We build small assembly cells for workshops and training lines, and our fitters work with plain hand tools. We need a four-axis SCARA robot on a column that places pins and other light parts, 60 a year, at a middle price.

1. It reaches 650 mm from the column's axis, and works inwards to 270 mm and round to 125° on each side of straight ahead.
2. It has 200 mm of lift. The gripper must get down to 70 mm above the bench and turn 300° each way.
3. Its payload is 5 kg with the tool included; 2 kg is usual.
4. The tool moves at 5.5 m/s at full reach, lifts at 1.3 m/s and turns at 750°/s. With 2 kg aboard, both arms reach full speed in 0.3 s.
5. It returns to a taught point within 0.05 mm.
6. It bolts to four M10 threads in our bench plates, on 252 x 102 mm.
7. Two people lift it into place, so it weighs 35 kg at most.
8. It runs from 230 V, 50 Hz, and draws up to 900 W. Our controller stands apart and gives only CAN, 24 V and two stop channels; the power electronics for the axes belong in the robot.
9. It comes with an air gripper for pins of 3 to 8 mm diameter, fed at 6 bar through two 4 mm hoses that connect at the back.
10. A power cut or a stop must not let the tool or its load sink.
11. It is protected to IP43, for halls with some spray.
12. Our fitters can change a faulty axis drive without unbolting the robot, so that the taught points stay valid.

**Design reasoning**

The two arm axes are vertical, so gravity loads their bearings and not their motors. What the motors must do is accelerate. I split the 650 mm into 375 mm for the inner arm and 275 mm for the outer. With the elbow folded to 140°, the tool comes in to √(375² + 275² − 2 × 375 × 275 × cos 40°) = 241 mm, inside the 270 mm asked for. The shoulder also gets ±140°.

**What 0.05 mm does to the gears**

At 650 mm, 0.05 mm is about a quarter of an arc minute. A planetary gearbox with 3 arc minutes of play would let the tool wander by 0.57 mm. I take strain wave gears, which have practically no play: size 25 at 80 to 1 for the shoulder, and size 20 at 50 to 1 for the elbow.

At 380°/s and 480°/s the tool would move at 0.65 × 6.63 + 0.275 × 8.38 = 6.6 m/s, but near that speed the two arms alone would take 1,170 W, against the 900 W allowed. So the controller caps them at 317°/s and 400°/s. The motors then turn at 4,227 and 3,333 rpm, under their 6,000, and the tool moves at 0.65 × 5.53 + 0.275 × 6.98 = 5.5 m/s.

For the torque I estimate 9.8 kg of outer arm and quill, centred 0.52 m from the shoulder. With 2 kg of payload, the stretched arm has about 4 kg m². Full speed in 0.3 s means 18.4 rad/s², so 74 N m. If the elbow starts the same way at 23.3 rad/s², it adds about 1.2 × 23.3 = 28 N m. The shoulder gives 137 N m at its peak. The elbow needs about 36 N m and gives 56. To stay within 900 W, a start takes a quarter more torque at first, 128 and 45 N m, and less later (see 8 below). The 400 W shoulder motor offers 1.27 × 80 = 102 N m before losses, against the gear's rated 63, so the gear sets the limit.

Each joint turns on one crossed roller bearing. At the shoulder, 5 kg at full reach and the arms' own weight make about 88 N m. If the tool catches on its way up, the lift's peak of 500 N adds 500 × 0.65 = 325 N m. Over a roller circle of 65 mm, the sum of 413 N m makes 2 × 413 / 0.065 = 12.7 kN, and the 50 x 80 x 13 bearing is rated at 20.9 kN. At the elbow, the same catch and the weights make 165 N m, so 2 × 165 / 0.0525 = 6.3 kN on a bearing rated at 10.6 kN.

**Lifting and turning one shaft**

A slide at the arm's end that carries the roll motor would drag 0.7 kg and its power leads through every stroke. Instead, one hollow 20 mm quill has both a ball screw track and straight spline tracks. Turning the screw nut lifts it; turning the spline nut rolls it, while the screw nut follows to keep the height. Both motors stay still on the outer arm. I could move them to the shoulder, but they weigh 2 kg at about 0.49 m. That saves 0.48 of 4 kg m² and costs long belts through the elbow.

The lift has a 20 mm lead and equal pulleys of 32 teeth, so 1.5 m/s needs 4,500 rpm. The 200 W motor gives 0.64 × 2π / 0.02 × 0.85 = 171 N, and quill and payload weigh 5.9 × 9.81 = 58 N.

The roll needs 13.4 to 1. In a single stage, 18 teeth would drive 242; at 3 mm pitch that wheel is 231 mm across, in an arm 102 mm wide. Two belts do it: 18 to 84 teeth, then 16 to 46 over an intermediate shaft. A 150 W motor gives 5.7 N m at the quill. The peak of 15 N m pulls the last belt with 15 / 0.0366 = 410 N, hence its 20 mm width and high-power grade.

Both motors have spring brakes. The lift brake alone isn't enough, since a free quill would screw itself down through the held nut. The weight turns it with only 58 × 0.02 / 2π = 0.2 N m, which each brake holds easily. Both act through belts, so the load can come down if any of the three belts breaks. A button in the hood opens them while the drives are off. Both brakes must move onto the nuts, with sensors that close them when a belt breaks; this adds weight at the arm's end, and takes a deeper cup and a longer quill.

**Arms, column and covers**

Both arms are sand cast in A356 and machined at their joints. Milled from solid, the inner arm would start as an 11.5 kg block (498 x 131 x 65.5 mm, with its stop dog) and end as a part of under 3 kg. The casting is open below, with 5 mm walls, a 6 mm deck and two crossed ribs that stiffen it against twist. The outer arm is a tray: its floor carries the elbow motor, the nuts and the intermediate shaft, and its rim carries the lift and roll motors. At 60 a year its hood is vacuum formed in ABS, and the cup round the lower belt is sintered in PA12.

The column is an aluminium extrusion 126 mm across and 356 mm high, with screw channels and slots for accessories. It puts the fingertips between 59.5 and 259.5 mm above the bench. The shoulder motor hangs in its top. The steel foot is 12 mm thick and takes the four M10 bolts.

3° beyond the range, a cast lug meets a polyurethane pad at the shoulder; 2° later it lands on steel. The peak torque pushes that stop with 137 / 0.052 = 2.6 kN, and its hardened 3 mm dowel shears at 6 kN. The elbow has two pads against a steel block. The quill's buffers lie 1.5 mm beyond each end of its stroke. All these stop an overrun at teaching speed. Faster moves rely on the controller's braking, and a crash at full speed would damage a joint. A power cut takes that braking away, so both arms need stops that catch them at full speed; these have to be worked out, and may use up the spare swing.

**Electronics that come out backwards**

Four drive boards sit on an aluminium carrier in the column, which leads their heat into the foot. Its tail reaches out through a tall window, so its three screws lie behind the column. To change a board, the fitter unplugs it through two side hatches, takes off rear lid and housing, undoes the three screws, lifts the carrier 3.5 mm off its dowels and draws it out. The bench bolts stay tight. The supply board, with fuse, precharge, rectifier and stop relays, is in the rear housing. Each stop channel by itself locks all four power modules and drops a mains relay.

Leading ten cables and hoses through the joints would need gears with a wide hollow shaft. I take them over the elbow in a 35 mm conduit from the rear lid to the hood. It is plain to see and swings with the arm, but both gears stay small. Two air hoses go on down through the quill's 14 mm bore to the gripper.

**Assembly**

Each gear and motor is built on the bench. Foot, column and drives come first, then the top plate with the shoulder, the inner arm, and the rear housing. The outer arm is finished on the bench with its belts tensioned, lowered into the inner arm's boss, and held by eight screws from below. Conduit, hood and tool follow.

**Check against the brief**

The model that follows lacks the nut brakes, the full-speed stops and a seal in the nose cup; all three hold up its release. The two air valves in 10 are packed loose and aren't in its list of pieces.

1. Met as modelled: 650 mm, in to 241 mm, ±140°. The full-speed stops must still leave 270 mm and 125° each way free. The conduit's run over the whole swing is to be tested.
2. Met: 200 mm, down to 59.5 mm, ±360°. The two air hoses twist with the quill and follow its whole stroke, so their run and life are to be tested.
3. Met on torque and bearings for 5 kg; the tool's clamp on the quill is to be tested. The gripper supplied is for pins; heavier pieces need another tool.
4. Speeds met: 5.5 m/s, 1.5 m/s and 860°/s. The 0.3 s isn't shown: by estimated masses and with the torque in 8, it comes out with nothing to spare. A start puts 815 × 0.3 / 2 = 122 J into the arms, of which 31 J are in after 0.12 s, at half speed, and the other 91 J take 0.18 s at 520 W. The weight of the nut brakes isn't in this sum, so the outer arm must lose as much inertia as they add; the start is to be tested with them.
5. To be tested. The encoders sit on the motors and don't see the gears' wind-up. If that spoils the 0.05 mm, both arms need encoders behind their gears.
6. Met: four M10 bolts on 252 x 102 mm.
7. Met as modelled: 28 kg, and about 2 kg of cables and conduit. That leaves 5 of the 35 kg for the nut brakes and full-speed stops.
8. Connections met. The stop relays' feedback would need an input that the controller lacks, so it goes by the bus cable to the shoulder's drive board, which reports it by CAN. The controller starts the axes only after it has seen both mains relays open. The supply is laid out for a steady 900 W, at which it draws 7 A, since it has no power factor correction. Short peaks need a limit of their own: with constant torque the two arms would take 102 × 5.53 + 36 × 6.98 = 815 W near full speed (without the speed cap, 815 × 1.2² = 1,170 W). If 65% of the mains power reaches the arms, as I estimate, that draws 1,250 W. The controller therefore starts both arms with 1.25 times that torque, and from half speed on lets it fall so that they take 520 W together. That draws 520 / 0.65 = 800 W and leaves 100 W for lift and roll; when these need more, the arms yield and start more slowly. The draw and the heating are to be tested.
9. Met: the jaws span 2 to 10 mm, and both 4 mm hoses plug in at the back.
10. Missed if a belt breaks, until both brakes sit on the nuts; as long as the belts hold, the brakes keep the load up. How far it sinks while they close has to be worked out. The grip itself depends on the air valve, which stands outside the robot. A spring-return valve could open the jaws in a power cut, so the right one comes in the box: a 5/2 valve with two 24 V coils, which keeps its position without current, and a check valve to go before it. The shoulder's drive board switches it on the controller's word by CAN, through two spare pins of the control connector. How long the trapped air holds the grip is to be tested.
11. Missed as modelled: IP4X shuts out a 1 mm wire, but the nose cup's 48 mm hole round the quill leaves a 2.5 mm gap under the turning spline pulley. A seal or labyrinth must close it. The rest is to be tested. Flanges have O-rings, the elbow's well has a drain, and the vents have filter mats, which are changed only at an overhaul. The quill is bare, with a felt ring at the hood. That felt rubs at π × 0.0355 × 75 = 8.4 m/s at full lift speed, so its wear needs watching.
12. Met with hex keys, given 110 mm of free space behind the robot's plugs: the foot stays bolted, and the encoders keep their count without a battery.

The middle price is not costed and stays open until quotes are in. Gears, quill and servos are bought, and they are where I expect most of the money to go.

design.py (build123d, millimetres) builds the pieces and their assembly, and ends with product, the parts list, where each made piece names the folder of its shop programs. Its other words: bodies: what moves as one, the first standing still; joins: how the copies of a body hold; joints: a tree, each at 0 in the pose drawn; flexible: thin and springy; stops: copies that meet at the end of a range; couples: gears, screws, belts and cables; cables: drawn only; order: each copy with the way it comes from, and how far; show: about six seconds of the product at work; stands: false if it is held, hung or bolted down; mounted: what a wall, door or bench holds; hosted: borne by the machine named in part_of; part_of: the larger machine; in_place: wound, tied or threaded where it sits; yearly: how many are made in a year; spec: the ratings, loads, sizes and flows of such a product; drives: what moves each axis; tools: tool points with their payload; unit: two parts of one bought reducer or screw. Part 1 of 4:

FILE: design.py
"""Four-axis SCARA on a profile column: 650 mm reach, 200 mm stroke, 5 kg."""
import math
from functools import cache
from types import SimpleNamespace as Sizes

from build123d import *


UP = (Align.CENTER, Align.CENTER, Align.MIN)
DOWN = (Align.CENTER, Align.CENTER, Align.MAX)


def polar(radius, angle):
    return radius * math.cos(math.radians(angle)), radius * math.sin(math.radians(angle))


def ring_of(pcd, count, start=0):
    return [polar(pcd / 2, start + 360 * k / count) for k in range(count)]


def both_sides(*points):
    return [(x, side * y) for x, y in points for side in (-1, 1)]


# ------------------------------------------------------------------ standard sizes
PITCH = {3: 0.5, 4: 0.7, 5: 0.8, 6: 1, 10: 1.5}  # ISO 261
CLEAR = {3: 3.4, 4: 4.5, 5: 5.5, 6: 6.6, 10: 11}  # ISO 273, medium
HEAD = {3: 5.5, 4: 7, 5: 8.5, 6: 10, 10: 16}  # ISO 4762
SOCKET = {3: 2.5, 4: 3, 5: 4, 6: 5, 10: 8}
COUNTERBORE = {3: 6.5, 4: 8, 5: 10, 6: 11}
HEAD_SUNK = 0.5  # a head lies this far under the face
RUN_OUT = 3  # pitches of drilled hole under a blind thread
LEAD_IN = 0.5
PLAY = 0.02  # comes off every pilot
CLOCKING_HOLE = 4.2  # a dowel beside a pilot only clocks the piece
DOWEL_FIT = 0.02  # comes off the hole that a dowel is pressed into
THIN_SHEET, COVER_SHEET, SHEET = 0.91, 1.52, 3.04  # stock thicknesses
PLATE = 4.76
ORING_CORD, ORING_CHAMFER = 1.5, 2.1  # corner seal, 18 % squeeze
WASHER_T, LOCK_WASHER_T, SEALING_RING_T = 0.8, 0.5, 1  # ISO 7089 M4, DIN 6798 M4, DIN 7603 M5
KEYS = {10: Sizes(w=3, l=20, seat=1.8, hub=1.4), 11: Sizes(w=4, l=10, seat=2.5, hub=1.8), 14: Sizes(w=5, l=12, seat=3, hub=2.3)}  # DIN 6885, by shaft

# ------------------------------------------------------------------ axes
INNER_LENGTH, OUTER_LENGTH = 375, 275
SHOULDER_POSE, ELBOW_POSE = 81.5, -104.5
SWING, ROLL = 140, 360
STROKE, LEAD = 200, 20
OVER_SWING, OVER_STROKE = 3, 1.5  # from each end of the controller's range to its buffer
PAD_L, PAD_W, PAD_T = 20, 8, 12  # the two polyurethane pads that stop the elbow

# ------------------------------------------------------------------ foot and column
FOOT_T, FOOT_W, FOOT_CLIP = 12, 142, 42
FOOT_FRONT, FOOT_REAR = 146, -212
FOOT_BOLTS = both_sides((93, 51), (-159, 51))  # M10, 252 x 102
FOOT_WASHER_D, FOOT_WASHER_T = 18, 1.6  # ISO 7092
FOOT_BOLT_L = 25
COLUMN_W, COLUMN_CLIP, COLUMN_ROUND, COLUMN_H = 126, 29, 3, 356
COLUMN_WALL = 5
SLOT_W, SLOT_LIP, SLOT_ROOM, SLOT_DEPTH, SLOT_WALL = 8, 4, 17, 11.5, 3  # for slot nuts, series 8
SLOT_ANGLES = (0, 90, 270)
CHANNEL_X, CHANNEL_Y, CHANNEL_D, CHANNEL_BOSS = 55.5, 30.5, 5, 13
COLUMN_SCREWS = both_sides((CHANNEL_X, CHANNEL_Y), (-CHANNEL_X, CHANNEL_Y), (-CHANNEL_Y, CHANNEL_X))
COLUMN_DOWELS = both_sides((CHANNEL_Y, CHANNEL_X))
COLUMN_THREAD, COLUMN_DOWEL_D, COLUMN_DOWEL_L, COLUMN_DOWEL_DEPTH = 18, 6, 16, 10
COLUMN_SLOT_L = 7  # at each end one dowel stands in a reamed hole, and the other in a slot that points at it
COLUMN_ENDS = ((0, True, *COLUMN_DOWELS), (COLUMN_H, False, *reversed(COLUMN_DOWELS)))  # height, underside, hole, slot
COLUMN_TOP = FOOT_T + COLUMN_H
WINDOW_W, WINDOW_R = 47, 8  # the drives slide out through the tall window; the shoulder motor's plugs are reached through the small one
WINDOWS = ((122, 244), (278, 42))  # height over the bench, length
TOP_T, TOP_EDGE, TOP_THREAD = 25, 1, 13
TOP_Z = COLUMN_TOP + TOP_T
TONGUE_L, TONGUE_W, TONGUE_T, TONGUE_R = 20, 32, 12, 6.5  # carries the rear lid
TONGUE_SCREWS = both_sides((-COLUMN_W / 2 - 12, 9))
GREASE_Z, GREASE_D, GREASE_THREAD, GREASE_SUNK = 14, 4.2, 10, 5.5

# ------------------------------------------------------------------ rear housing
REAR_FRONT = -COLUMN_W / 2
REAR_BACK, REAR_W, REAR_H, REAR_ROUND = -148, 68, 350, 2
REAR_WALL, BACK_WALL, PORT_D, PORT_BOSS, PORT_THREAD = 3, 5, 3.3, 11, 14
REAR_PORTS = both_sides((REAR_BACK + PORT_BOSS / 2, (REAR_W - PORT_BOSS) / 2), (REAR_FRONT - PORT_BOSS / 2 - 1, (REAR_W - PORT_BOSS) / 2))
REAR_DOWELS, REAR_DOWEL_D, REAR_DOWEL_L, REAR_DOWEL_OUT, REAR_DOWEL_DEPTH = REAR_PORTS[:2], 4, 16, 6, 8  # one dowel locates it and one clocks it; it lifts off once the lid is away
LID_T = TOP_Z - FOOT_T - REAR_H
LID_ROOM = LID_T - TOP_T + TONGUE_T
VENT_Z, VENT_L, VENT_W, VENT_PITCH, MAT_W, MAT_H, MAT_T = (30, 345), 36, 4.8, 7.5, 44, 24, 5  # air in below and out above, through filter mats
VENTS = [z + row * VENT_PITCH for z in VENT_Z for row in (-1, 0, 1)]
HATCH_X, HATCH_W, HATCHES = -106, 58, ((121, 130), (275, 150))  # height, length; in the far side, for the fuse and all plugs and hoses
COVER_W, COVER_FROM, COVER_TO = 72, 40, 361
COVER_SCREWS = [(HATCH_X + side * 20, z) for side in (-1, 1) for z in (49, 193, 355.5)]
LID_POCKET_W, LID_POCKET_BACK, LID_POCKET_R = 47, -140, 7
CONDUIT_X, CONDUIT_D = -123, 35
FITTING_D, FITTING_BORE, FITTING_THREAD, FITTING_PITCH = 44, 26, 32, 1.5  # M32 x 1.5
FITTING_H, SWIVEL_H, FITTING_SHANK, FITTING_SOCKET = 38, 61, 12, 20
PANEL_Z, PANEL_W, PANEL_H, PANEL_R = 108, 50, 132, 4
PANEL_WINDOW_W, PANEL_WINDOW_H = 34, 106
PANEL_SCREWS = both_sides((-59, 18), (59, 18))  # along the height, across
MAINS_Z, CONTROL_Z, AIR_Z, AIR_Y = 139, 103, 70, 9
PLUG_D, PLUG_H, PLUG_THREAD, PLUG_PITCH, PLUG_SHANK = 23, 27, 20, 1.5, 12  # M23 connectors with an M20 x 1.5 shank
UNION_D, UNION_H, UNION_THREAD, UNION_PITCH, UNION_SHANK, HOSE_D = 10, 12, 8, 1, 14, 4  # M8 x 1
PLUG_HOLE, FITTING_HOLE, UNION_HOLE, UNION_NUT_H = PLUG_THREAD + 0.5, FITTING_THREAD + 0.5, UNION_THREAD + 0.3, 3

# ------------------------------------------------------------------ electrics
BOARD_T, BOARD_HOLE, BOARD_R = 1.6, 3.2, 2
DRIVE_W, DRIVE_H, DRIVE_SPACER, DRIVE_SPACER_D = 84, 100, 6, 6
EARTH_GAP = 3.25  # from a drive's live copper to earthed screws and spacers: 3 of basic insulation (IEC 61800-5-1, 230 V, category III), and their play
DRIVE_Z = (78, 184)
DRIVE_HOLES = [(-24, -38), (-37, 45), (37, -38), (38, -5)]
DRIVE_PLUGS = Sizes(link=32.5, motor=12, bus=-22, encoder=-38)  # along the rear edge
DRIVE_PLUG_H = 5
MODULE_AT, MODULE_MIDDLE, MODULE_W, MODULE_L, MODULE_T = (-12, 8), (20.85, 11.8), 44.4, 22, 5.4  # SDIP-25L, measured from pin 1
MODULE_PINS = ((1.1, [(u, 0) for u in (0, 2.35, 5.95, 8.3, 10.65, 14.25, 16.6, 20.2, 22.55, 24.9, 28.5, 30.85, 34.45, 36.8, 39.15, 41.5)]),
               (1.5, [(u, 25.23) for u in (0.25, 4.95, 9.65, 14.35, 20.85, 27.35, 32.05, 36.75, 41.45)]))
MODULE_SCREW_PITCH, MODULE_SCREW_HOLE = 38, 6.5  # the driver reaches its screws through the board
MODULE_SCREWS = [(MODULE_AT[0] + MODULE_MIDDLE[0] + side * MODULE_SCREW_PITCH / 2, MODULE_AT[1] + MODULE_MIDDLE[1]) for side in (-1, 1)]
CARRIER_W, CARRIER_H, CARRIER_FOOT, CARRIER_BEND = 88, 226, 22, 6
TAIL_X, TAIL_H, TRAY_REAR, TRAY_EDGE, RELIEF_W, RELIEF_TO = -69, 26, -140, -8, 5, 11  # the carrier's tail reaches out through the window and ends in the mains filter's tray
CARRIER_SCREWS, CARRIER_DOWELS = ([(x, 15.5) for x in places] for places in ((-67, -78, -134), (-17, 17)))  # the screws go in from above, behind the column; the whole foot lies on heat sink paste
CARRIER_DOWEL_L, CARRIER_DOWEL_OUT = 12, 3
SUPPLY_W, SUPPLY_H, SUPPLY_Z, SUPPLY_STANDOFF = 58, 200, 249, 12
SUPPLY_HOLES = [*[(u, v) for u in (-18.5, 18.5) for v in (-38, 78)], (0, -70)]
SUPPLY_PLUGS = Sizes(mains=(19.7, -6), link=(0, -38), resistor=(-11.2, 24), control=(-13, 94), bus=(14, 94), brake=(6, 85), thermal=(-7, 85))
CREEP_SLOT, CREEP_SLOT_L, CREEP_SLOT_W = (-21.2, 51.6), 9, 1.2  # between the 24 V pins of the isolating converter and its live ones
FUSE_AT, FUSE_PITCH, FUSE_HOLE = (23.5, 14.75), 22.5, 2.7  # a 16 A holder for 5 x 20 fuses, and the hole under its middle
SUPPLY_PLUG_H = 12
FILTER_X, FILTER_L, FILTER_W, FILTER_H, FILTER_EARS = -107, 44, 40, 28, 54
FILTER_Z = FOOT_T + PLATE
FILTER_SCREWS = [(FILTER_X + side * FILTER_EARS / 2, 0) for side in (-1, 1)]
EARTH_STUDS, HOUSING_EARTH_Z = [(x, -14) for x in (-79, -52)], 49  # beside the carrier's way out; the mains earth has the first stud to itself
RESISTOR_Z, RESISTOR_L, RESISTOR_W, RESISTOR_H, RESISTOR_EARS = 326, 50, 29, 15, 40
RESISTOR_CORE_D, RESISTOR_CORE_OUT, THERMAL_L, THERMAL_W, THERMAL_H = 10, 6, 18, 8, 4
RESISTOR_SCREWS = [(side * RESISTOR_EARS / 2, side * 10.5) for side in (-1, 1)]  # along the height, across
HARNESS = {"lift motor": 6, "elbow motor": 6, "elbow encoder": 5, "roll motor": 5, "roll encoder": 5, "air 1": HOSE_D, "air 2": HOSE_D, "lift encoder": 5, "brake": 4, "earth": 3}
LANES, CABLE_CLAMP_H = dict(zip(HARNESS, [*ring_of(17.5, 8, 25), (0, 2), (0, -2.3)])), 10  # their places in the conduit

# ------------------------------------------------------------------ servo motors
FRAME60 = Sizes(side=60, corner=80, flange=7, pilot=50, pilot_h=3, pcd=70, shaft_l=30, shoulder=17, rotor=30, cap=56)
FRAME40 = Sizes(side=40, corner=54, flange=5, pilot=30, pilot_h=2.5, pcd=46, shaft_l=25, shoulder=10, rotor=19, cap=38)
SHOULDER_MOTOR = Sizes(frame=FRAME60, shaft=14, body=86, brake=0, encoder=21)
ELBOW_MOTOR = Sizes(frame=FRAME60, shaft=11, body=61, brake=0, encoder=21)
LIFT_MOTOR = Sizes(frame=FRAME60, shaft=11, body=58, brake=28, encoder=18, grommet=Sizes(d=8, out=33, z=14))
ROLL_MOTOR = Sizes(frame=FRAME40, shaft=8, body=68, brake=32, encoder=20, grommet=Sizes(d=5, out=20, z=3.5))
KEY_Z, END_THREAD = 0.7 - FRAME60.shaft_l, 10
SOCKET_W, SOCKET_Y, SOCKET_FROM, SOCKET_TO = 12, 10.5, 32, 52
ROLL_LEAD_Z, ROLL_LEAD_R, ROLL_BRAKE_TURN, SHAFT_FLAT = 28, 22, 32, 0.5

# ------------------------------------------------------------------ strain wave joints
# Heights run from the circular spline's seat toward the motor. seat: the housing's mounting face; wall: the plate that it is screwed to.
SHOULDER = Sizes(motor=SHOULDER_MOTOR, ratio=80, spline_d=85, spline_w=10, spline_pcd=75, screw=4, pitch_d=63.5, cup=21.8, boss=40, bore=20, boss_pcd=30, cup_screw=5,
                 bearing_bore=50, bearing_d=80, bearing_w=13, bearing_z=-26, inner_shoulder=57, outer_shoulder=72, cup_room=67,
                 body=94, flange=114, flange_t=8, spigot=92, top=3, seat=-5, wall=TOP_T, pcd=104, mount=5, cap_pcd=87,
                 out_pcd=38, out_screw=5, motor_flange=118, flats=95, hub_d=25.1, hub_h=15.2)
ELBOW = Sizes(motor=ELBOW_MOTOR, ratio=50, spline_d=70, spline_w=7.5, spline_pcd=62, screw=3, pitch_d=50.8, cup=21.3, boss=32, bore=16, boss_pcd=24, cup_screw=3,
              bearing_bore=40, bearing_d=65, bearing_w=10, bearing_z=-25, inner_shoulder=47, outer_shoulder=57, cup_room=54,
              body=78, flange=96, flange_t=10, spigot=76, top=10.5, seat=5, wall=12, pcd=86, mount=4, cap_pcd=71.5,
              out_pcd=32, out_screw=4, motor_flange=98, flats=86, hub_d=20.9, hub_h=12.2)
MOTOR_FACE, SHIM_T = 30, 0.15
CLAMP_GAP = 0.2  # cap and hub stop short by this, so that their screws clamp the bearing's rings
HUB_PILOT, CAP_LIP, CAP_T, CAP_ROOM, CLAMP_RING_T, FLANGE_SPIGOT, FLANGE_ROOM = 3, 1, 3, 9, 3, 5, 18
SEAL_BORE, SEAL_D, SEAL_W, END_WASHER_D, END_WASHER_T = 20, 35, 7, 20, 2.5  # DIN 3760
SEAL_NOSE_D, SEAL_NOSE_ANGLE = 17.7, 20  # DIN 3760: the lead-in that opens the lip
HUB_DOWEL, HUB_DOWEL_D, HUB_DOWEL_L, HUB_DOWEL_DEPTH = (8, 0), 4, 10, 6
MOTOR_TURN, MOTOR_THREAD, CAP_THREAD = 45, 9, 8
for g in (SHOULDER, ELBOW):
    g.output_z = g.bearing_z - g.bearing_w
    g.cap_z = g.output_z - CAP_LIP
    g.end_z = g.cap_z + CLAMP_GAP
    g.hub_face, g.hub_seat = g.output_z - HUB_PILOT + CLAMP_GAP, -g.cup - SHIM_T
    g.sleeve_l = MOTOR_FACE - FRAME60.pilot_h - g.hub_h
    g.flange_z = g.seat + g.wall
    g.thread, g.cup_thread, g.out_thread = 2.5 * g.screw, 2.5 * g.cup_screw, 2 * g.out_screw
    g.cup_wall = 0.012 * g.pitch_d
    g.boss_top = round(7 * g.cup_wall - g.cup, 1)
    g.spline_screws, g.cup_screws = ring_of(g.spline_pcd, 12), ring_of(g.boss_pcd, 8)
    g.cap_screws, g.output_screws = ring_of(g.cap_pcd, 8), ring_of(g.out_pcd, 8, 22.5)
    g.mount_screws, g.flange_screws = ring_of(g.pcd, 8, 22.5), ring_of(g.pcd, 4, 45)
MOTOR_SCREWS = ring_of(FRAME60.pcd, 4, 45 + MOTOR_TURN)
STOP_IN, STOP_OUT, STOP_H = 47.3, 57, 32  # the shoulder's stop stands on the gear housing, on a dowel and two screws of its own
STOP_FOOT_ANGLE, STOP_FOOT_INSET, STOP_FOOT_H = 23.5, 6, 6  # its foot fits between two of the housing's screws, and its ends reach over their heads
STOP_SEAT, STOP_NOTCH = 26, 26  # height and width of the seat of its own screws
STOP_SCREWS, STOP_DOWEL = both_sides(polar(SHOULDER.pcd / 2, 171)), (-SHOULDER.pcd / 2, 0)
STOP_DOWEL_D, STOP_DOWEL_L, STOP_DOWEL_IN, STOP_DOWEL_DEPTH = 3, 16, 7.5, 10  # ISO 8734: it shears at 6 kN, and the shoulder's peak torque pushes the stop with 2.6 kN
LAND_ANGLE, LAND_OUT, LAND_SWING = 21.5, 6, 2  # each end's steel face lies so far beyond a radius at this angle; the lug lands on it 2 degrees after it has met the pad
SHOULDER_PAD_R, SHOULDER_PAD_L, SHOULDER_PAD_T, SHOULDER_PAD_PROUD = 52.5, 16, 8, 1.8  # polyurethane, sunk in that face; it cannot be squeezed by more than 23 %
DOVETAIL_ANGLE, DOVETAIL_R = 15, 2.5

# ------------------------------------------------------------------ inner arm
INNER_Z, INNER_H = TOP_Z + 1, 54
SHOULDER_D, ELBOW_D, BEAM_ROOT, BEAM_END, BEAM_BLEND, INNER_ROUND = 131, 114, 80, 70, 8, 3
DRAFT, POCKET_DRAFT, CAST_STOCK, CAST_FILLET = 1, 1.5, 1.5, 3
BEAM_WALL, RIB, RIB_ROUND, DECK = 5, 4.5, 4.5, 6
RIB_FROM, RIB_TO = (62, 35), (330, 31)  # the two ribs cross between these corners
SHOULDER_ROOM, ELBOW_ROOM, ELBOW_RECESS = 120, 101, 13
CAP_D, CAP_THICK, CAP_BOSS, CAP_SINK, SCREW_ROOM_D, SCREW_ROOM_H = 66, 2, 14, 9.2, 50, 8
LUG_IN, LUG_Z, LUG_R, LUG_ANGLE = 49.5, 14.5, 2, 180 - LAND_ANGLE - SWING - OVER_SWING - LAND_SWING  # the cast lug that meets the shoulder's stop
DOG_FROM, DOG_TO, DOG_H, DOG_R, DOG_DRAFT, DOG_ANGLE = 57, 80, 11.5, 3, 2, 180 - SWING - OVER_SWING  # cast on the deck; its flanks carry the elbow's pads
DOG_PAD_R = 66.5
SPOT_D, SPOT_H = 44, 2.5
DRAIN_D, DRAIN_AT = 5.5, (-37, 0)  # spray water leaves the elbow's well by it, below the bearing
SHOULDER_Z = TOP_Z + SHOULDER.seat

# ------------------------------------------------------------------ outer arm
OUTER_Z, BAND_H, OUTER_W, OUTER_REAR, OUTER_CORNER = 462, 43, 102, -61, 25
BAND_WALL, LIP_H, LIP_INSET, FLOOR = 5.5, 5, 3.4, ELBOW.wall
FLOOR_STOCK, THIN_FLOOR, THIN_FROM, THIN_TO = CAST_STOCK, 7, 96, 164
ELBOW_Z, FLOOR_Z, PLATE_Z = OUTER_Z - ELBOW.seat, OUTER_Z + FLOOR, OUTER_Z + BAND_H + LIP_H
SEAT_W, SEAT_R, NOSE_SEAT_FROM = 89, 10, 166
BLOCK_X, BLOCK_L, BLOCK_W, BLOCK_H, BLOCK_R, BLOCK_DOWEL_OUT = 73, 38, 22, 11, 2, 8  # the elbow's stop block, under the arm
BLOCK_SCREWS = [(BLOCK_X + side * 11, 0) for side in (-1, 1)]
HOOD_SEAM, HOOD_H, HOOD_DRAFT, HOOD_WALL = 0.5, 119.5, 3, 2.5  # the hood sits on its bracket and posts, with a seam over the band
HOOD_Z = OUTER_Z + BAND_H + HOOD_SEAM
HOOD_KNEE, HOOD_SLOPE, HOOD_KNEE_R, HOOD_ROUND = 202, 29, 30, 10
HOOD_QUILL_HOLE, HOOD_CONDUIT_HOLE, HOOD_UNION_HOLE, HOOD_BUTTON_HOLE = 38, 46, 13, 15.5
GUARD_D, GUARD_WALL, GUARD_FLANGE, GLUE_LINE = HOOD_QUILL_HOLE - 0.4, 2.3, 54, 0.1  # with its felt ring, it shuts belts and motors off from the quill's opening
FELT_BORE, FELT_D, FELT_T, FELT_SQUEEZE = 33, 38, 4, 0.4
ROOF_Z = HOOD_Z + HOOD_H - HOOD_WALL
CUP_H, CUP_NOSE_R, CUP_DRAFT, CUP_ROUND, CUP_HOLE = 97, 48, 3, 6, 48
CUP_REAR, CUP_REAR_W, CUP_CORNER = 183, 50, 12
CUP_WALL, CUP_BOSS, CUP_BOSS_H, INSERT_D, INSERT_L = 2.5, 10, 16, 5, 8
CUP_SCREWS = [(189, 0), *both_sides((238, 33))]

# ------------------------------------------------------------------ quill and its drives
QUILL_D, QUILL_BORE, QUILL_Z, QUILL_L = 20, 14, 282, 400
TRACK_R, TRACK_DEPTH, TRACK_FROM, TRACK_TURNS, SPLINE_TRACKS = 1.8, 1, 50, 17, 3
QUILL_FLAT, QUILL_FLAT_L, QUILL_FLAT_TURN = 0.6, 12, 160  # between two spline tracks; it sets the tool's angle
QUILL_CLIP = Sizes(groove=19, slot=1.85, thick=1.75, back=3.8, lug=5.5, gap=3.6)  # DIN 471, heavy type
BUFFER_BORE, BUFFER_D, BUFFER_T, STOP_WASHER_T = 21, 40, 6, 3  # the circlip lands on a hardened washer over a polyurethane ring
NUT = Sizes(ring=56, ring_h=21, flange=72, flange_t=6, pcd=64, body=43.5, race=46, recess=24)  # both nuts
SCREW_NUT, SPLINE_NUT = Sizes(length=48, nose=11, pcd=33), Sizes(length=63, nose=12, pcd=35)
NUT_SCREWS, NUT_THREAD = ring_of(NUT.pcd, 6), 12
SLEEVE_D, SLEEVE_FLANGE, SLEEVE_FLANGE_T, SLEEVE_H = 72, 88, 6, 77  # nut carrier
SLEEVE_SCREWS, SLEEVE_DOWEL = ring_of(80, 4, 45), (40, 0)
SLEEVE_TOP = FLOOR_Z + SLEEVE_FLANGE_T
SCREW_NUT_TOP = SLEEVE_TOP + NUT.flange_t + SCREW_NUT.nose
SPLINE_NUT_BOTTOM = SLEEVE_TOP - SLEEVE_H - NUT.flange_t - SPLINE_NUT.nose
# Round-tooth belts and their grooves, ISO 13050; tooth: half its outline, as half widths and depths
HTD3 = Sizes(pitch=3, land=0.381, root=0.95, depth=1.28, tip=0.3, back=0.8, tooth=((1.1, 0), (0.88, 0.55), (0.65, 0.94), (0.35, 1.15)))
HTD5 = Sizes(pitch=5, land=0.572, root=1.6, depth=2.16, tip=0.48, back=1.1, tooth=((1.8, 0), (1.44, 0.97), (1.07, 1.61), (0.58, 1.94)))
FLANK_ANGLE = 8
LIFT_BELT = Sizes(form=HTD5, length=525, width=9, small=32, large=32, z=503)
ROLL_BELT = Sizes(form=HTD3, length=294, width=15, small=18, large=84, z=570)
SPLINE_BELT = Sizes(form=HTD5, length=290, width=20, small=16, large=46, z=382)
for b in (LIFT_BELT, ROLL_BELT, SPLINE_BELT):
    b.r1, b.r2 = (teeth * b.form.pitch / (2 * math.pi) for teeth in (b.small, b.large))
    b.centres = b.length / 3
    for _ in range(30):  # the centre distance at which the belt is taut
        b.lean = math.asin((b.r2 - b.r1) / b.centres)
        b.centres = (b.length - math.pi * (b.r1 + b.r2) - 2 * b.lean * (b.r2 - b.r1)) / (2 * math.cos(b.lean))
    b.small_turn = 90 + math.degrees(b.lean) + 180 / b.small  # where a groove of each pulley meets a tooth
    b.large_turn = 90 + math.degrees(b.lean + (b.centres * math.cos(b.lean) - b.form.pitch / 2) / b.r2)
LIFT_X = round(OUTER_LENGTH - LIFT_BELT.centres, 2)
IDLER_X = round(OUTER_LENGTH - SPLINE_BELT.centres, 2)
ROLL_X = round(IDLER_X - ROLL_BELT.centres, 2)
PULLEY_BORE, PULLEY_FLANGE, PULLEY_PLAY, FLANGE_OVER = 21, 1.2, 1.3, 2  # flanges stand so far over the pitch circle
SCREW_PULLEY_Z, SCREW_PULLEY_H, PULLEY_PILOT = SCREW_NUT_TOP + THIN_SHEET, 12 - THIN_SHEET, 2
STOP_WASHER_Z = SCREW_PULLEY_Z + SCREW_PULLEY_H + BUFFER_T
GUARD_Z = STOP_WASHER_Z + STOP_WASHER_T + FELT_T - FELT_SQUEEZE
SPLINE_PULLEY_H, SPLINE_PULLEY_WEB = 21.7, 5
SPLINE_PULLEY_Z = SPLINE_BELT.z - (SPLINE_BELT.width + PULLEY_PLAY) / 2
DISH_D, DISH_BORE, DISH_T, DISH_SUNK = 50, 45, 4, 2.5  # the spline pulley's flange is dished; the collar's buffer lands in it
DISH_Z = SPLINE_NUT_BOTTOM - SPLINE_PULLEY_WEB - DISH_T
IDLER_D, IDLER_Z, IDLER_L = 10, 370.5, 208
IDLER_BEARING_D, IDLER_BEARING_W = 26, 8  # 6000
IDLER_SEAT = IDLER_BEARING_D - 0.01  # M7
TUBE_D, TUBE_BORE, TUBE_Z, TUBE_H, TUBE_EARS, TUBE_EAR_T, TUBE_HOLES = 32, 22, 401.5, 149, 70, 8, both_sides((-9, 25), (9, 25))
IDLER_CLIP = Sizes(groove=9.6, slot=1.1, thick=1, back=1.8, lug=3.3, gap=2.4)  # DIN 471
TENSION = 2  # each drive slides this far each way
IDLER_HOLE, ROLL_HOLE = TUBE_D + 2 * TENSION + 1, FRAME40.cap + 2 * TENSION + 1
PLATE_WAIST, PLATE_R, PLATE_SCREW_Y, PLATE_BOSS, PLATE_THREAD = 62, 3, 39, 11, 11
LIFT_PLATE, ROLL_PLATE = Sizes(length=61, width=92, screws=21.5, notch=20, frame=FRAME60), Sizes(length=42, width=89, screws=13, notch=10, frame=FRAME40)
PILLAR_AF, PILLAR_H, PILLAR_STUD, PILLAR_THREAD = 7, 40, 8, 12  # they carry the roll motor's plate
ROLL_PLATE_Z = PLATE_Z + PILLAR_H
LIFT_PLATE_SCREWS = both_sides(*[(LIFT_X + side * LIFT_PLATE.screws, PLATE_SCREW_Y) for side in (-1, 1)])
ROLL_PLATE_SCREWS = both_sides(*[(ROLL_X + side * ROLL_PLATE.screws, PLATE_SCREW_Y) for side in (-1, 1)])
ARM_EARTH = (51, -PLATE_SCREW_Y)
RIM_SCREWS = [*LIFT_PLATE_SCREWS, *ROLL_PLATE_SCREWS, ARM_EARTH]
FOAM_BORE, FOAM_D, FOAM_H = 37, 44.5, 10  # drawn free; it is squeezed into the gap round the roll motor
TUBE_SCREWS = [(IDLER_X + x, y) for x, y in TUBE_HOLES]
BRACKET_W, BRACKET_REAR, BRACKET_WEB, BRACKET_TOE, BRACKET_BEND = 60, -44, 56.5, 88, 3
BRACKET_SCREWS, BRACKET_HOOD_SCREWS, UNIONS = both_sides((78, 18)), both_sides((-30, 22), (44, 22)), both_sides((44, AIR_Y))
GASKET_T, GASKET_GAP, GASKET_FRONT, SPACER_D = 1.5, 1, 53, 9  # foam seals the roof's openings on the bracket; spacers set its squeeze
BRACKET_TOP = ROOF_Z - GASKET_GAP
BUTTON_AT, BUTTON_D, BUTTON_HEAD, BUTTON_HEAD_H, BUTTON_CAP, BUTTON_L, BUTTON_DEPTH = (-34, 0), 12, 14, 1.5, 9, 12, 23  # brake release, sunk in the roof
BUTTON_HOLE, BUTTON_PITCH, BUTTON_NUT_H = BUTTON_D + 0.3, 1, 3
POST_AF, POST_STUD, POST_STUD_D, POST_THREAD, POSTS = 6, 10, 4, 8, both_sides((175.5, 33))  # at any angle they stand over 2.5 from both belts

# ------------------------------------------------------------------ tool
TOOL_TURN = -45
COLLAR_Z, COLLAR_H, COLLAR_D, SLIT, COLLAR_SCREW_R = 310, 10, 44, 3.2, 16
BUMPER_BORE, BUMPER_D, BUMPER_H = 20.5, 34, 13  # polyurethane, on the collar
ADAPTER_Z, ADAPTER_D, ADAPTER_T, NECK_D, NECK_FLARE, CLAMP_D, CLAMP_H = 279, 55, 14, 35, 2, 40, 10
ADAPTER_H, ADAPTER_CUT_Z, ADAPTER_CUT, ADAPTER_SCREW_R, CLAMP_SEAT = COLLAR_Z - ADAPTER_Z, 17, 1.5, 15, 6
TOOL_SET_Z, TOOL_SET_L = 8.5, 12  # the set screw on the quill's flat
GRIPPER_D, GRIPPER_H, GRIPPER_PILOT, GRIPPER_SCREWS, GRIPPER_PORTS = 54, 31, 24, ring_of(46, 3, 60), both_sides((0, 3.6))
GRIPPER_PILOT_H, GRIPPER_PLUG_Z, GRIPPER_PLUG_D, GRIPPER_PLUG_TURN = 1.2, -24, 5, -32
NIPPLE_AF, NIPPLE_HEX, NIPPLE_STUD, NIPPLE_H, NIPPLE_BARB = 4.5, 2.5, 3, 7, 3  # M3 hose nipples; they stand in the quill's bore
JAW_W, JAW_H, JAW_FROM, JAW_TO, JAW_STROKE, JAW_SCREWS = 10, 10, 8, 30, 4, ((14, 0), (24, 0))
FINGER_W, FINGER_T, FINGER_TO, FINGER_TIP, FINGER_TIP_H, FINGER_GAP = 12, 12, 31, 7, 18, 1
SERRATION_PITCH, SERRATION_DEPTH, SERRATIONS = 1.5, 0.6, 11
LIFT_UP = DISH_Z - COLLAR_Z - COLLAR_H - BUMPER_H
LIFT_DOWN = LIFT_UP - STROKE - 2 * OVER_STROKE
CLIP_Z = STOP_WASHER_Z + STOP_WASHER_T - LIFT_DOWN


# ------------------------------------------------------------------ features
def on(z, points, flip=False):
    """Places on the face at height z; flip for the underside."""
    return Locations(*[Location((x, y, z), (180 * flip, 0, 0)) for x, y in points])


def sink(d, depth):
    Cylinder(d / 2, depth, align=DOWN, mode=Mode.SUBTRACT)


def tapped(size, depth):
    sink(size, depth)
    sink(size - PITCH[size], depth + RUN_OUT * PITCH[size])


def counterbored(size, through, depth=None):
    sink(CLEAR[size], through)
    sink(COUNTERBORE[size], depth or size + HEAD_SUNK)


def seat(d, depth, lead_in=LEAD_IN):
    sink(d, depth)
    Cone(d / 2, d / 2 + lead_in, lead_in, align=DOWN, mode=Mode.SUBTRACT)


def half_section(*corners):
    """The half section of a round piece from (diameter, z) corners; a third number chamfers that corner."""
    points = []
    for k, (d, z, *broken) in enumerate(corners):
        here = Vector(d / 2, 0, z)
        beside = [Vector(c[0] / 2, 0, c[1]) for c in (corners[k - 1], corners[(k + 1) % len(corners)])]
        points += [here + (other - here).normalized() * broken[0] for other in beside] if broken else [here]
    return Face(Wire.make_polygon(points))


def octagon(length, width, clip, radius=0):
    with BuildSketch() as outline:
        Rectangle(length, width)
        chamfer(outline.vertices(), clip)
        if radius:
            fillet(outline.vertices(), radius)
    return outline.sketch


def nosed(rear, width, corner):
    """Plan of the outer arm: round about the quill, with two rounded corners at the rear."""
    with BuildSketch() as plan:
        with BuildLine():
            Polyline((OUTER_LENGTH, width / 2), (rear, width / 2), (rear, -width / 2), (OUTER_LENGTH, -width / 2))
            ThreePointArc((OUTER_LENGTH, -width / 2), (OUTER_LENGTH + width / 2, 0), (OUTER_LENGTH, width / 2))
        make_face()
        fillet(plan.vertices().group_by(Axis.X)[0], corner)
    return plan.sketch


def arm_plan(inset):
    return nosed(OUTER_REAR + inset, OUTER_W - 2 * inset, OUTER_CORNER - inset)


def belt_shape(x1, r1, x2, r2):
    """Two circles on the x axis and the tangents that join them."""
    lean = math.degrees(math.asin((r2 - r1) / (x2 - x1)))
    (ax, ay), (bx, by) = polar(r1, 90 + lean), polar(r2, 90 + lean)
    with BuildSketch() as shape:
        with BuildLine():
            ThreePointArc((x1 + ax, ay), (x1 - r1, 0), (x1 + ax, -ay))
            Line((x1 + ax, -ay), (x2 + bx, -by))
            ThreePointArc((x2 + bx, -by), (x2 + r2, 0), (x2 + bx, by))
            Line((x2 + bx, by), (x1 + ax, ay))
        make_face()
    return shape.sketch


def tip_diameter(form, teeth):
    return round(teeth * form.pitch / math.pi - 2 * form.land, 2)


@cache
def tooth_outline(pitch, teeth):
    """A pulley's section: round roots, flared flanks and rounded tips."""
    form = {HTD3.pitch: HTD3, HTD5.pitch: HTD5}[pitch]
    tip = tip_diameter(form, teeth) / 2
    centre, (dx, dy) = tip - form.depth + form.root, polar(form.root, 90 + FLANK_ANGLE)
    mouth = dy + slope(form.root - dx, FLANK_ANGLE)
    with BuildSketch() as groove:
        with BuildLine():
            ThreePointArc((centre + dx, dy), (centre - form.root, 0), (centre + dx, -dy))
            Polyline((centre + dx, -dy), (centre + form.root, -mouth), (centre + form.root, mouth), (centre + dx, dy))
        make_face()
    with BuildSketch() as wheel:
        Circle(tip)
        with PolarLocations(0, teeth):
            add(groove.sketch, mode=Mode.SUBTRACT)
        fillet([v for v in wheel.vertices() if math.hypot(v.X, v.Y) > tip - 0.001], form.tip)
    return wheel.sketch


def toothed(form, teeth):
    return tooth_outline(form.pitch, teeth)


def key_seat(shaft, z):
    """The floor of a keyseat that runs from z upward."""
    return Plane((shaft / 2 - KEYS[shaft].seat, 0, z + KEYS[shaft].l / 2), x_dir=(0, 0, 1), z_dir=(1, 0, 0))


def key_outline(shaft, z):
    with BuildSketch(key_seat(shaft, z)) as outline:
        SlotOverall(KEYS[shaft].l, KEYS[shaft].w)
    return outline.sketch


def key_top(shaft):
    return shaft / 2 - KEYS[shaft].seat + KEYS[shaft].w


def keyway(bore, height):
    Box(bore / 2 + KEYS[bore].hub, KEYS[bore].w, height, align=(Align.MIN, Align.CENTER, Align.CENTER), mode=Mode.SUBTRACT)


def wedge(radius, angle, inset=0):
    """A sector, angle to each side of the x axis, with both flanks set in."""
    return Pos(inset / math.sin(math.radians(angle)), 0) * Face(Wire.make_polygon([(0, 0), polar(2 * radius, -angle), polar(2 * radius, angle)]))


def slope(height, angle):
    return height * math.tan(math.radians(angle))


# ------------------------------------------------------------------ base
def foot_outline():
    return Pos((FOOT_FRONT + FOOT_REAR) / 2, 0) * octagon(FOOT_FRONT - FOOT_REAR, FOOT_W, FOOT_CLIP, 2)


def make_foot_plate():
    with BuildPart() as foot:
        extrude(foot_outline(), FOOT_T)
        with on(FOOT_T, FOOT_BOLTS):
            sink(CLEAR[10], FOOT_T)
        with on(0, COLUMN_SCREWS, flip=True):
            counterbored(6, FOOT_T)
        with on(FOOT_T, REAR_DOWELS + CARRIER_DOWELS):
            sink(REAR_DOWEL_D - DOWEL_FIT, FOOT_T)
        with on(FOOT_T, COLUMN_DOWELS):
            sink(COLUMN_DOWEL_D - DOWEL_FIT, FOOT_T)
        with on(FOOT_T, CARRIER_SCREWS + EARTH_STUDS):
            sink(4, FOOT_T)
    return foot.part


def column_section():
    face = COLUMN_W / 2
    with BuildSketch() as hollow:
        add(octagon(COLUMN_W - 2 * COLUMN_WALL, COLUMN_W - 2 * COLUMN_WALL, COLUMN_CLIP - slope(2 * COLUMN_WALL, 22.5) * math.sqrt(0.5)))
        with Locations(*COLUMN_SCREWS, *COLUMN_DOWELS):
            Circle(CHANNEL_BOSS / 2, mode=Mode.SUBTRACT)
        with Locations(*[Rot(0, 0, angle) * Pos(face, 0) for angle in SLOT_ANGLES]):
            Rectangle(2 * (SLOT_DEPTH + SLOT_WALL), SLOT_ROOM + 2 * SLOT_WALL, mode=Mode.SUBTRACT)
        fillet(hollow.vertices(), 1.5)
    half_slot = [(1, SLOT_W / 2 + 1.5), (-0.5, SLOT_W / 2), (-SLOT_LIP, SLOT_W / 2), (-SLOT_LIP, SLOT_ROOM / 2), (3 - SLOT_DEPTH, SLOT_ROOM / 2), (-SLOT_DEPTH, SLOT_ROOM / 2 - 3)]
    with BuildSketch() as section:
        add(octagon(COLUMN_W, COLUMN_W, COLUMN_CLIP, COLUMN_ROUND))
        add(hollow.sketch, mode=Mode.SUBTRACT)
        with Locations(*[Rot(0, 0, angle) * Pos(face, 0) for angle in SLOT_ANGLES]):
            Polygon(*half_slot, *[(x, -y) for x, y in reversed(half_slot)], align=None, mode=Mode.SUBTRACT)
        with Locations(*COLUMN_SCREWS, *COLUMN_DOWELS):
            Circle(CHANNEL_D / 2, mode=Mode.SUBTRACT)
    return section.sketch


def dowel_slot(place, z):
    with BuildSketch(Plane.XY.offset(z)) as slot:
        with Locations(place):
            SlotOverall(COLUMN_SLOT_L, COLUMN_DOWEL_D, rotation=90)
    return slot.sketch


def make_column():
    with BuildPart() as column:
        extrude(column_section(), COLUMN_H)
        for z, flip, hole, slot in COLUMN_ENDS:
            with on(z, COLUMN_SCREWS, flip):
                sink(6, COLUMN_THREAD)
            with on(z, [hole], flip):
                sink(COLUMN_DOWEL_D, COLUMN_DOWEL_DEPTH)
            extrude(dowel_slot(slot, z), COLUMN_DOWEL_DEPTH, both=True, mode=Mode.SUBTRACT)
        with BuildSketch(Plane.YZ.offset(REAR_FRONT)):
            for z, length in WINDOWS:
                with Locations((0, z - FOOT_T)):
                    RectangleRounded(WINDOW_W, length, WINDOW_R)
        extrude(amount=COLUMN_WALL + 2, mode=Mode.SUBTRACT)
        with Locations(*[Location((REAR_FRONT, y, RESISTOR_Z - FOOT_T + z), (0, -90, 0)) for z, y in RESISTOR_SCREWS]):
            sink(3, COLUMN_WALL)
    return column.part


def top_outline():
    with BuildSketch() as outline:
        add(octagon(COLUMN_W, COLUMN_W, COLUMN_CLIP, COLUMN_ROUND))
        with Locations((REAR_FRONT, 0)):
            RectangleRounded(2 * TONGUE_L, TONGUE_W, TONGUE_R)
        fillet([v for v in outline.vertices() if abs(v.X - REAR_FRONT) < 0.01 and abs(v.Y) < TONGUE_W / 2 + 0.01], TONGUE_R)
    return outline.sketch


def make_top_plate():
    with BuildPart() as plate:
        extrude(octagon(COLUMN_W, COLUMN_W, COLUMN_CLIP, COLUMN_ROUND), TOP_T)
        extrude(top_outline(), TONGUE_T)
        chamfer(plate.edges().group_by(Axis.Z)[0] + plate.edges().group_by(Axis.Z)[-1], TOP_EDGE)
        for z, flip in ((0, True), (TOP_T, False)):
            with on(z, [(0, 0)], flip):
                seat(SHOULDER.spigot, TOP_T, ORING_CHAMFER)
        with on(TOP_T, COLUMN_SCREWS):
            counterbored(6, TOP_T)
        with on(TOP_T, SHOULDER.mount_screws + STOP_SCREWS):
            tapped(5, TOP_THREAD)
        with on(0, SHOULDER.flange_screws, flip=True):
            tapped(5, TOP_THREAD)
        with on(0, COLUMN_DOWELS, flip=True):
            sink(COLUMN_DOWEL_D - DOWEL_FIT, COLUMN_DOWEL_DEPTH)
        with on(TONGUE_T, TONGUE_SCREWS):
            sink(4, TONGUE_T)
        with Locations(Location((COLUMN_W / 2, 0, GREASE_Z), (0, 90, 0))):
            sink(GREASE_D, COLUMN_W / 2)
            sink(5, GREASE_SUNK + GREASE_THREAD)
            sink(COUNTERBORE[5], GREASE_SUNK)
    return plate.part


def rear_outline():
    with BuildSketch() as outline:
        with Locations(((REAR_FRONT + REAR_BACK) / 2, 0)):
            Rectangle(REAR_FRONT - REAR_BACK, REAR_W)
        fillet(outline.vertices().group_by(Axis.X)[0], REAR_ROUND)
    return outline.sketch


def rear_section():
    with BuildSketch() as section:
        add(rear_outline())
        with Locations((REAR_FRONT, 0)):
            Rectangle(2 * (REAR_FRONT - REAR_BACK - BACK_WALL), REAR_W - 2 * REAR_WALL, mode=Mode.SUBTRACT)
        with Locations(*REAR_PORTS):
            RectangleRounded(PORT_BOSS, PORT_BOSS, REAR_ROUND + 1)
            Circle(PORT_D / 2, mode=Mode.SUBTRACT)
    return section.sketch


def make_rear_housing():
    back = Plane((REAR_BACK, 0, -FOOT_T), x_dir=(0, 0, 1), z_dir=(-1, 0, 0))
    far_side = Plane((0, REAR_W / 2, -FOOT_T), x_dir=(0, 0, 1), z_dir=(0, 1, 0))
    with BuildPart() as housing:
        extrude(rear_section(), REAR_H)
        with on(REAR_H, REAR_PORTS):
            sink(4, PORT_THREAD)
        for place, d in zip(REAR_DOWELS, (REAR_DOWEL_D, CLOCKING_HOLE)):
            with on(0, [place], flip=True):
                sink(d, REAR_DOWEL_DEPTH)
        with BuildSketch(back):
            with Locations((PANEL_Z, 0)):
                RectangleRounded(PANEL_WINDOW_H, PANEL_WINDOW_W, WINDOW_R)
            with Locations(*[(PANEL_Z + z, y) for z, y in PANEL_SCREWS], (HOUSING_EARTH_Z, 0)):
                Circle(4 / 2)
            with Locations(*[(SUPPLY_Z + v, u) for u, v in SUPPLY_HOLES]):
                Circle(CLEAR[3] / 2)
            with Locations(*[(z, 0) for z in VENTS]):
                SlotOverall(VENT_L, VENT_W, rotation=90)
        extrude(amount=-BACK_WALL, mode=Mode.SUBTRACT)
        with BuildSketch(far_side):
            for z, length in HATCHES:
                with Locations((z, HATCH_X)):
                    RectangleRounded(length, HATCH_W, WINDOW_R)
            with Locations(*[(z, x) for x, z in COVER_SCREWS]):
                Circle(3 / 2)
        extrude(amount=-REAR_WALL, mode=Mode.SUBTRACT)
    return housing.part


def cover_outline():
    with BuildSketch() as outline:
        with Locations(((COVER_FROM + COVER_TO) / 2, HATCH_X)):
            RectangleRounded(COVER_TO - COVER_FROM, COVER_W, PANEL_R)
        with Locations(*[(z, x) for x, z in COVER_SCREWS]):
            Circle(CLEAR[3] / 2, mode=Mode.SUBTRACT)
    return outline.sketch


def make_service_cover():
    with BuildPart() as cover:
        extrude(cover_outline(), COVER_SHEET)
    return cover.part


def lid_pocket():
    return Pos(REAR_FRONT, 0) * RectangleRounded(2 * (REAR_FRONT - LID_POCKET_BACK), LID_POCKET_W, LID_POCKET_R, mode=Mode.PRIVATE)


def make_rear_lid():
    pocket = lid_pocket()
    with BuildPart() as lid:
        extrude(rear_outline(), LID_T)
        extrude(pocket, LID_ROOM, mode=Mode.SUBTRACT)
        with on(LID_T, [(CONDUIT_X, 0)]):
            sink(FITTING_THREAD, LID_T - LID_ROOM)
        with on(LID_T, REAR_PORTS):
            counterbored(4, LID_T)
        with on(LID_T, TONGUE_SCREWS):
            counterbored(4, LID_T - LID_ROOM)
    return lid.part


PANEL_PLUGS = [(z - PANEL_Z, 0) for z in (MAINS_Z, CONTROL_Z)]
PANEL_UNIONS = both_sides((AIR_Z - PANEL_Z, AIR_Y))


def make_connector_panel():
    with BuildPart() as panel:
        with BuildSketch():
            RectangleRounded(PANEL_H, PANEL_W, PANEL_R)
        extrude(amount=SHEET)
        for d, points in ((CLEAR[4], PANEL_SCREWS), (PLUG_HOLE, PANEL_PLUGS), (UNION_HOLE, PANEL_UNIONS)):
            with on(SHEET, points):
                sink(d, SHEET)
    return panel.part


CARRIER_HOLES = [(u, z - FOOT_T + side * v) for z in DRIVE_Z for side in (-1, 1) for u, v in DRIVE_HOLES + MODULE_SCREWS]


def tray_outline():
    """It hangs on the carrier's foot by a neck beside the bend's relief."""
    with BuildSketch() as outline:
        with Locations((TRAY_REAR, TRAY_EDGE)):
            Rectangle(TAIL_X - TRAY_REAR, CARRIER_FOOT - TRAY_EDGE, align=Align.MIN)
        fillet(outline.vertices().group_by(Axis.X)[0], PLATE_R)
        with Locations((TAIL_X - RELIEF_W / 2, 0)):
            SlotOverall(2 * RELIEF_TO, RELIEF_W, rotation=90, mode=Mode.SUBTRACT)
    return outline.sketch


def web_outline():
    """The upright leg: tall under the boards, low along the tail."""
    half = CARRIER_W / 2
    with BuildSketch() as outline:
        Polygon((TAIL_X, 0), (half, 0), (half, CARRIER_H), (-half, CARRIER_H), (-half, TAIL_H), (TAIL_X, TAIL_H), align=None)
        fillet(outline.vertices().group_by(Axis.Y)[1], PLATE_R)
    return outline.sketch


def make_drive_carrier():
    with BuildPart() as carrier:
        with BuildSketch(Plane.YZ.offset(TAIL_X)) as section:
            Polygon((-PLATE / 2, CARRIER_H), (-PLATE / 2, 0), (CARRIER_FOOT, 0), (CARRIER_FOOT, PLATE), (PLATE / 2, PLATE), (PLATE / 2, CARRIER_H), align=None)
            fillet(section.vertices().sort_by_distance((PLATE / 2, PLATE, 0))[0], CARRIER_BEND)
            fillet(section.vertices().sort_by_distance((-PLATE / 2, 0, 0))[0], CARRIER_BEND + PLATE)
        extrude(amount=CARRIER_W / 2 - TAIL_X)
        extrude(Plane.XZ * web_outline(), CARRIER_FOOT, both=True, mode=Mode.INTERSECT)
        extrude(tray_outline(), PLATE)
        for d, points in ((CLEAR[4], CARRIER_SCREWS), (CLOCKING_HOLE, CARRIER_DOWELS), (4, FILTER_SCREWS)):
            with on(PLATE, points):
                sink(d, PLATE)
        with Locations(*[Location((x, -PLATE / 2, z), (90, 0, 0)) for x, z in CARRIER_HOLES]):
            sink(3, PLATE)
    return carrier.part


def board(width, height, holes):
    with BuildPart() as laminate:
        with BuildSketch():
            RectangleRounded(width, height, BOARD_R)
            with Locations(*holes):
                Circle(BOARD_HOLE / 2, mode=Mode.SUBTRACT)
        extrude(amount=BOARD_T)
    return laminate.part


def make_drive_board():
    with BuildPart() as laminate:
        add(board(DRIVE_W, DRIVE_H, DRIVE_HOLES))
        with on(BOARD_T, MODULE_SCREWS):
            sink(MODULE_SCREW_HOLE, BOARD_T)
        for d, pins in MODULE_PINS:
            with Locations(MODULE_AT), on(BOARD_T, pins):
                sink(d, BOARD_T)
    return laminate.part


def make_supply_board():
    with BuildPart() as laminate:
        add(board(SUPPLY_W, SUPPLY_H, SUPPLY_HOLES))
        with BuildSketch():
            with Locations(CREEP_SLOT):
                SlotOverall(CREEP_SLOT_L, CREEP_SLOT_W)
            with Locations(FUSE_AT):
                Circle(FUSE_HOLE / 2)
        extrude(amount=BOARD_T, mode=Mode.SUBTRACT)
    return laminate.part

# ------------------------------------------------------------------ strain wave joints: made pieces
def housing_section(g):
    under = g.seat - g.flange_t
    return half_section((g.spline_d, g.top, LEAD_IN), (g.spigot - PLAY, g.top, LEAD_IN), (g.spigot - PLAY, g.seat), (g.flange, g.seat, LEAD_IN), (g.flange, under, LEAD_IN), (g.body, under),
                        (g.body, g.end_z, LEAD_IN), (g.bearing_d, g.end_z, LEAD_IN), (g.bearing_d, g.bearing_z), (g.outer_shoulder, g.bearing_z),
                        (g.outer_shoulder, g.bearing_z + 2), (g.cup_room, g.bearing_z + 2), (g.cup_room, 0), (g.spline_d, 0))


def gear_housing(g):
    with BuildPart() as housing:
        revolve(housing_section(g), Axis.Z)
        with on(0, g.spline_screws):
            tapped(g.screw, g.thread)
        with on(g.end_z, g.cap_screws, flip=True):
            tapped(3, CAP_THREAD)
        with on(g.seat, g.mount_screws):
            sink(CLEAR[g.mount], g.flange_t)
        if g is SHOULDER:
            for d, points in ((CLEAR[5], STOP_SCREWS), (STOP_DOWEL_D - DOWEL_FIT, [STOP_DOWEL])):
                with on(g.seat, points):
                    sink(d, g.flange_t)
    return housing.part


def hub_section(g):
    return half_section((0, HUB_PILOT - g.cup), (g.bore - PLAY, HUB_PILOT - g.cup, LEAD_IN), (g.bore - PLAY, g.hub_seat), (g.boss, g.hub_seat), (g.boss, -g.cup - 1),
                        (g.inner_shoulder, -g.cup - 1, LEAD_IN), (g.inner_shoulder, g.bearing_z), (g.bearing_bore, g.bearing_z), (g.bearing_bore, g.output_z + 1),
                        (g.bearing_bore - PLAY, g.output_z), (g.bearing_bore - PLAY, g.hub_face, LEAD_IN), (0, g.hub_face))


def output_hub(g):
    with BuildPart() as hub:
        revolve(hub_section(g), Axis.Z)
        with on(g.hub_seat, g.cup_screws):
            tapped(g.cup_screw, g.cup_thread)
        with on(g.hub_face, g.output_screws, flip=True):
            tapped(g.out_screw, g.out_thread)
        with on(g.hub_face, [HUB_DOWEL], flip=True):
            sink(HUB_DOWEL_D - DOWEL_FIT, HUB_DOWEL_DEPTH)
    return hub.part


def cap_section(g):
    lip = g.bearing_d - 0.1
    return half_section((g.outer_shoulder, CAP_LIP), (lip, CAP_LIP, 0.3), (lip, 0), (g.body, 0), (g.body, -CAP_T, LEAD_IN), (g.outer_shoulder, -CAP_T, LEAD_IN))


def bearing_cap(g):
    with BuildPart() as cap:
        revolve(cap_section(g), Axis.Z)
        with on(0, g.cap_screws):
            sink(CLEAR[3], CAP_T)
    return cap.part


def ring_section(bore, d, height, edge=0.3):
    return half_section((bore, 0), (d, 0), (d, height, edge), (bore, height, edge))


def clamp_ring(g):
    with BuildPart() as ring:
        revolve(ring_section(g.bore, g.boss, CLAMP_RING_T), Axis.Z)
        with on(CLAMP_RING_T, g.cup_screws):
            sink(CLEAR[g.cup_screw], CLAMP_RING_T)
    return ring.part


SEAL_TOP = MOTOR_FACE - FRAME60.pilot_h - 0.5


def flange_section(g):
    low, room = g.flange_z - FLANGE_SPIGOT, FRAME60.pilot
    return half_section((room, low, LEAD_IN), (g.spigot - PLAY, low, LEAD_IN), (g.spigot - PLAY, g.flange_z), (g.motor_flange, g.flange_z, LEAD_IN), (g.motor_flange, MOTOR_FACE, LEAD_IN),
                        (FRAME60.pilot, MOTOR_FACE, LEAD_IN), (FRAME60.pilot, SEAL_TOP), (SEAL_D, SEAL_TOP, LEAD_IN), (SEAL_D, SEAL_TOP - SEAL_W),
                        (SEAL_D - 6, SEAL_TOP - SEAL_W), (SEAL_D - 6, FLANGE_ROOM), (room, FLANGE_ROOM))


def motor_flange(g):
    with BuildPart() as flange:
        revolve(flange_section(g), Axis.Z)
        Box(g.flats, g.flats, MOTOR_FACE, align=UP, mode=Mode.INTERSECT)
        with on(MOTOR_FACE, MOTOR_SCREWS):
            tapped(4, MOTOR_THREAD)
        with on(MOTOR_FACE, g.flange_screws):
            sink(CLEAR[g.mount], MOTOR_FACE - g.flange_z)
    return flange.part


def make_shoulder_gear_housing():
    return gear_housing(SHOULDER)


def make_elbow_gear_housing():
    return gear_housing(ELBOW)


def make_shoulder_output_hub():
    return output_hub(SHOULDER)


def make_elbow_output_hub():
    return output_hub(ELBOW)


def make_shoulder_bearing_cap():
    return bearing_cap(SHOULDER)


def make_elbow_bearing_cap():
    return bearing_cap(ELBOW)


def make_shoulder_clamp_ring():
    return clamp_ring(SHOULDER)


def make_elbow_clamp_ring():
    return clamp_ring(ELBOW)


def make_shoulder_motor_flange():
    return motor_flange(SHOULDER)


def make_elbow_motor_flange():
    return motor_flange(ELBOW)


def sleeve_section(g, stock=0):
    bore, nose = g.motor.shaft - 2 * stock, slope((SEAL_BORE - SEAL_NOSE_D) / 2 + stock, 90 - SEAL_NOSE_ANGLE)
    return half_section((bore, 0), (SEAL_NOSE_D, 0), (SEAL_BORE + 2 * stock, nose), (SEAL_BORE + 2 * stock, g.sleeve_l, LEAD_IN + stock), (bore, g.sleeve_l, LEAD_IN + stock))


def seal_sleeve(g):
    with BuildPart() as sleeve:
        revolve(sleeve_section(g), Axis.Z)
    return sleeve.part


def make_shoulder_seal_sleeve():
    return seal_sleeve(SHOULDER)


def make_elbow_seal_sleeve():
    return seal_sleeve(ELBOW)


def make_end_washer():
    with BuildPart() as washer:
        revolve(ring_section(CLEAR[4], END_WASHER_D, END_WASHER_T), Axis.Z)
    return washer.part


def stop_outline(angle=LAND_ANGLE, inset=-LAND_OUT - 0.5):
    """The stop's plan before its ends are cut, or that of its foot."""
    with BuildSketch() as outline:
        add(Rot(0, 0, 180) * wedge(STOP_OUT, angle, inset))
        Circle(STOP_OUT, mode=Mode.INTERSECT)
        Circle(STOP_IN, mode=Mode.SUBTRACT)
    return outline.sketch


def dovetail(proud):
    """The outline of a shoulder pad and of its groove; x = 0 is the stop's steel face."""
    floor = SHOULDER_PAD_PROUD - SHOULDER_PAD_T
    wide, narrow = (SHOULDER_PAD_L / 2 + slope(SHOULDER_PAD_PROUD - x, DOVETAIL_ANGLE) for x in (floor, proud))
    with BuildSketch() as outline:
        Polygon((floor, wide), (floor, -wide), (proud, -narrow), (proud, narrow), align=None)
        fillet(outline.vertices().group_by(Axis.X)[0], DOVETAIL_R)
    return outline.sketch


# The middles of the stop's two steel faces, which lean with the draft of the lug: x points at the lug, z away from the axis.
LAND_Z = INNER_Z + LUG_Z - TOP_Z - SHOULDER.flange_t
LANDS = [Plane(Rot(0, 0, 180 + side * LAND_ANGLE) * Pos(0, side * LAND_OUT, LAND_Z) * Rot(side * POCKET_DRAFT, 0, 0) * Pos(0, 0, (STOP_H - LAND_Z) / 2) * Rot(0, 90, side * 90)) for side in (-1, 1)]


def make_shoulder_stop():
    with BuildPart() as stop:
        with BuildSketch(Plane.XY.offset(STOP_FOOT_H)):
            add(stop_outline())
        extrude(amount=STOP_H - STOP_FOOT_H)
        extrude(stop_outline(STOP_FOOT_ANGLE, STOP_FOOT_INSET), STOP_FOOT_H)
        with BuildSketch(*LANDS):
            Rectangle(LAND_OUT, STOP_H, align=(Align.MIN, Align.CENTER))
            add(dovetail(SHOULDER_PAD_PROUD))
        extrude(amount=STOP_OUT, mode=Mode.SUBTRACT)
        with on(STOP_SEAT, [STOP_DOWEL]):
            Box(STOP_OUT, STOP_NOTCH, STOP_H, align=UP, mode=Mode.SUBTRACT)
        with on(STOP_SEAT, STOP_SCREWS):
            sink(CLEAR[5], STOP_SEAT)
        with on(0, [STOP_DOWEL], flip=True):
            sink(STOP_DOWEL_D, STOP_DOWEL_DEPTH)
    return stop.part


def make_shoulder_pad():
    with BuildPart() as pad:
        extrude(dovetail(SHOULDER_PAD_PROUD), PAD_W)
    return pad.part


def make_stop_pad():
    with BuildPart() as pad:
        Box(PAD_L, PAD_T, PAD_W, align=UP)
    return pad.part


# ------------------------------------------------------------------ inner arm
SHOULDER_PAD = SHOULDER_Z - SHOULDER.output_z - INNER_Z  # faces that clamp the bearings' inner rings, over the arm's underside
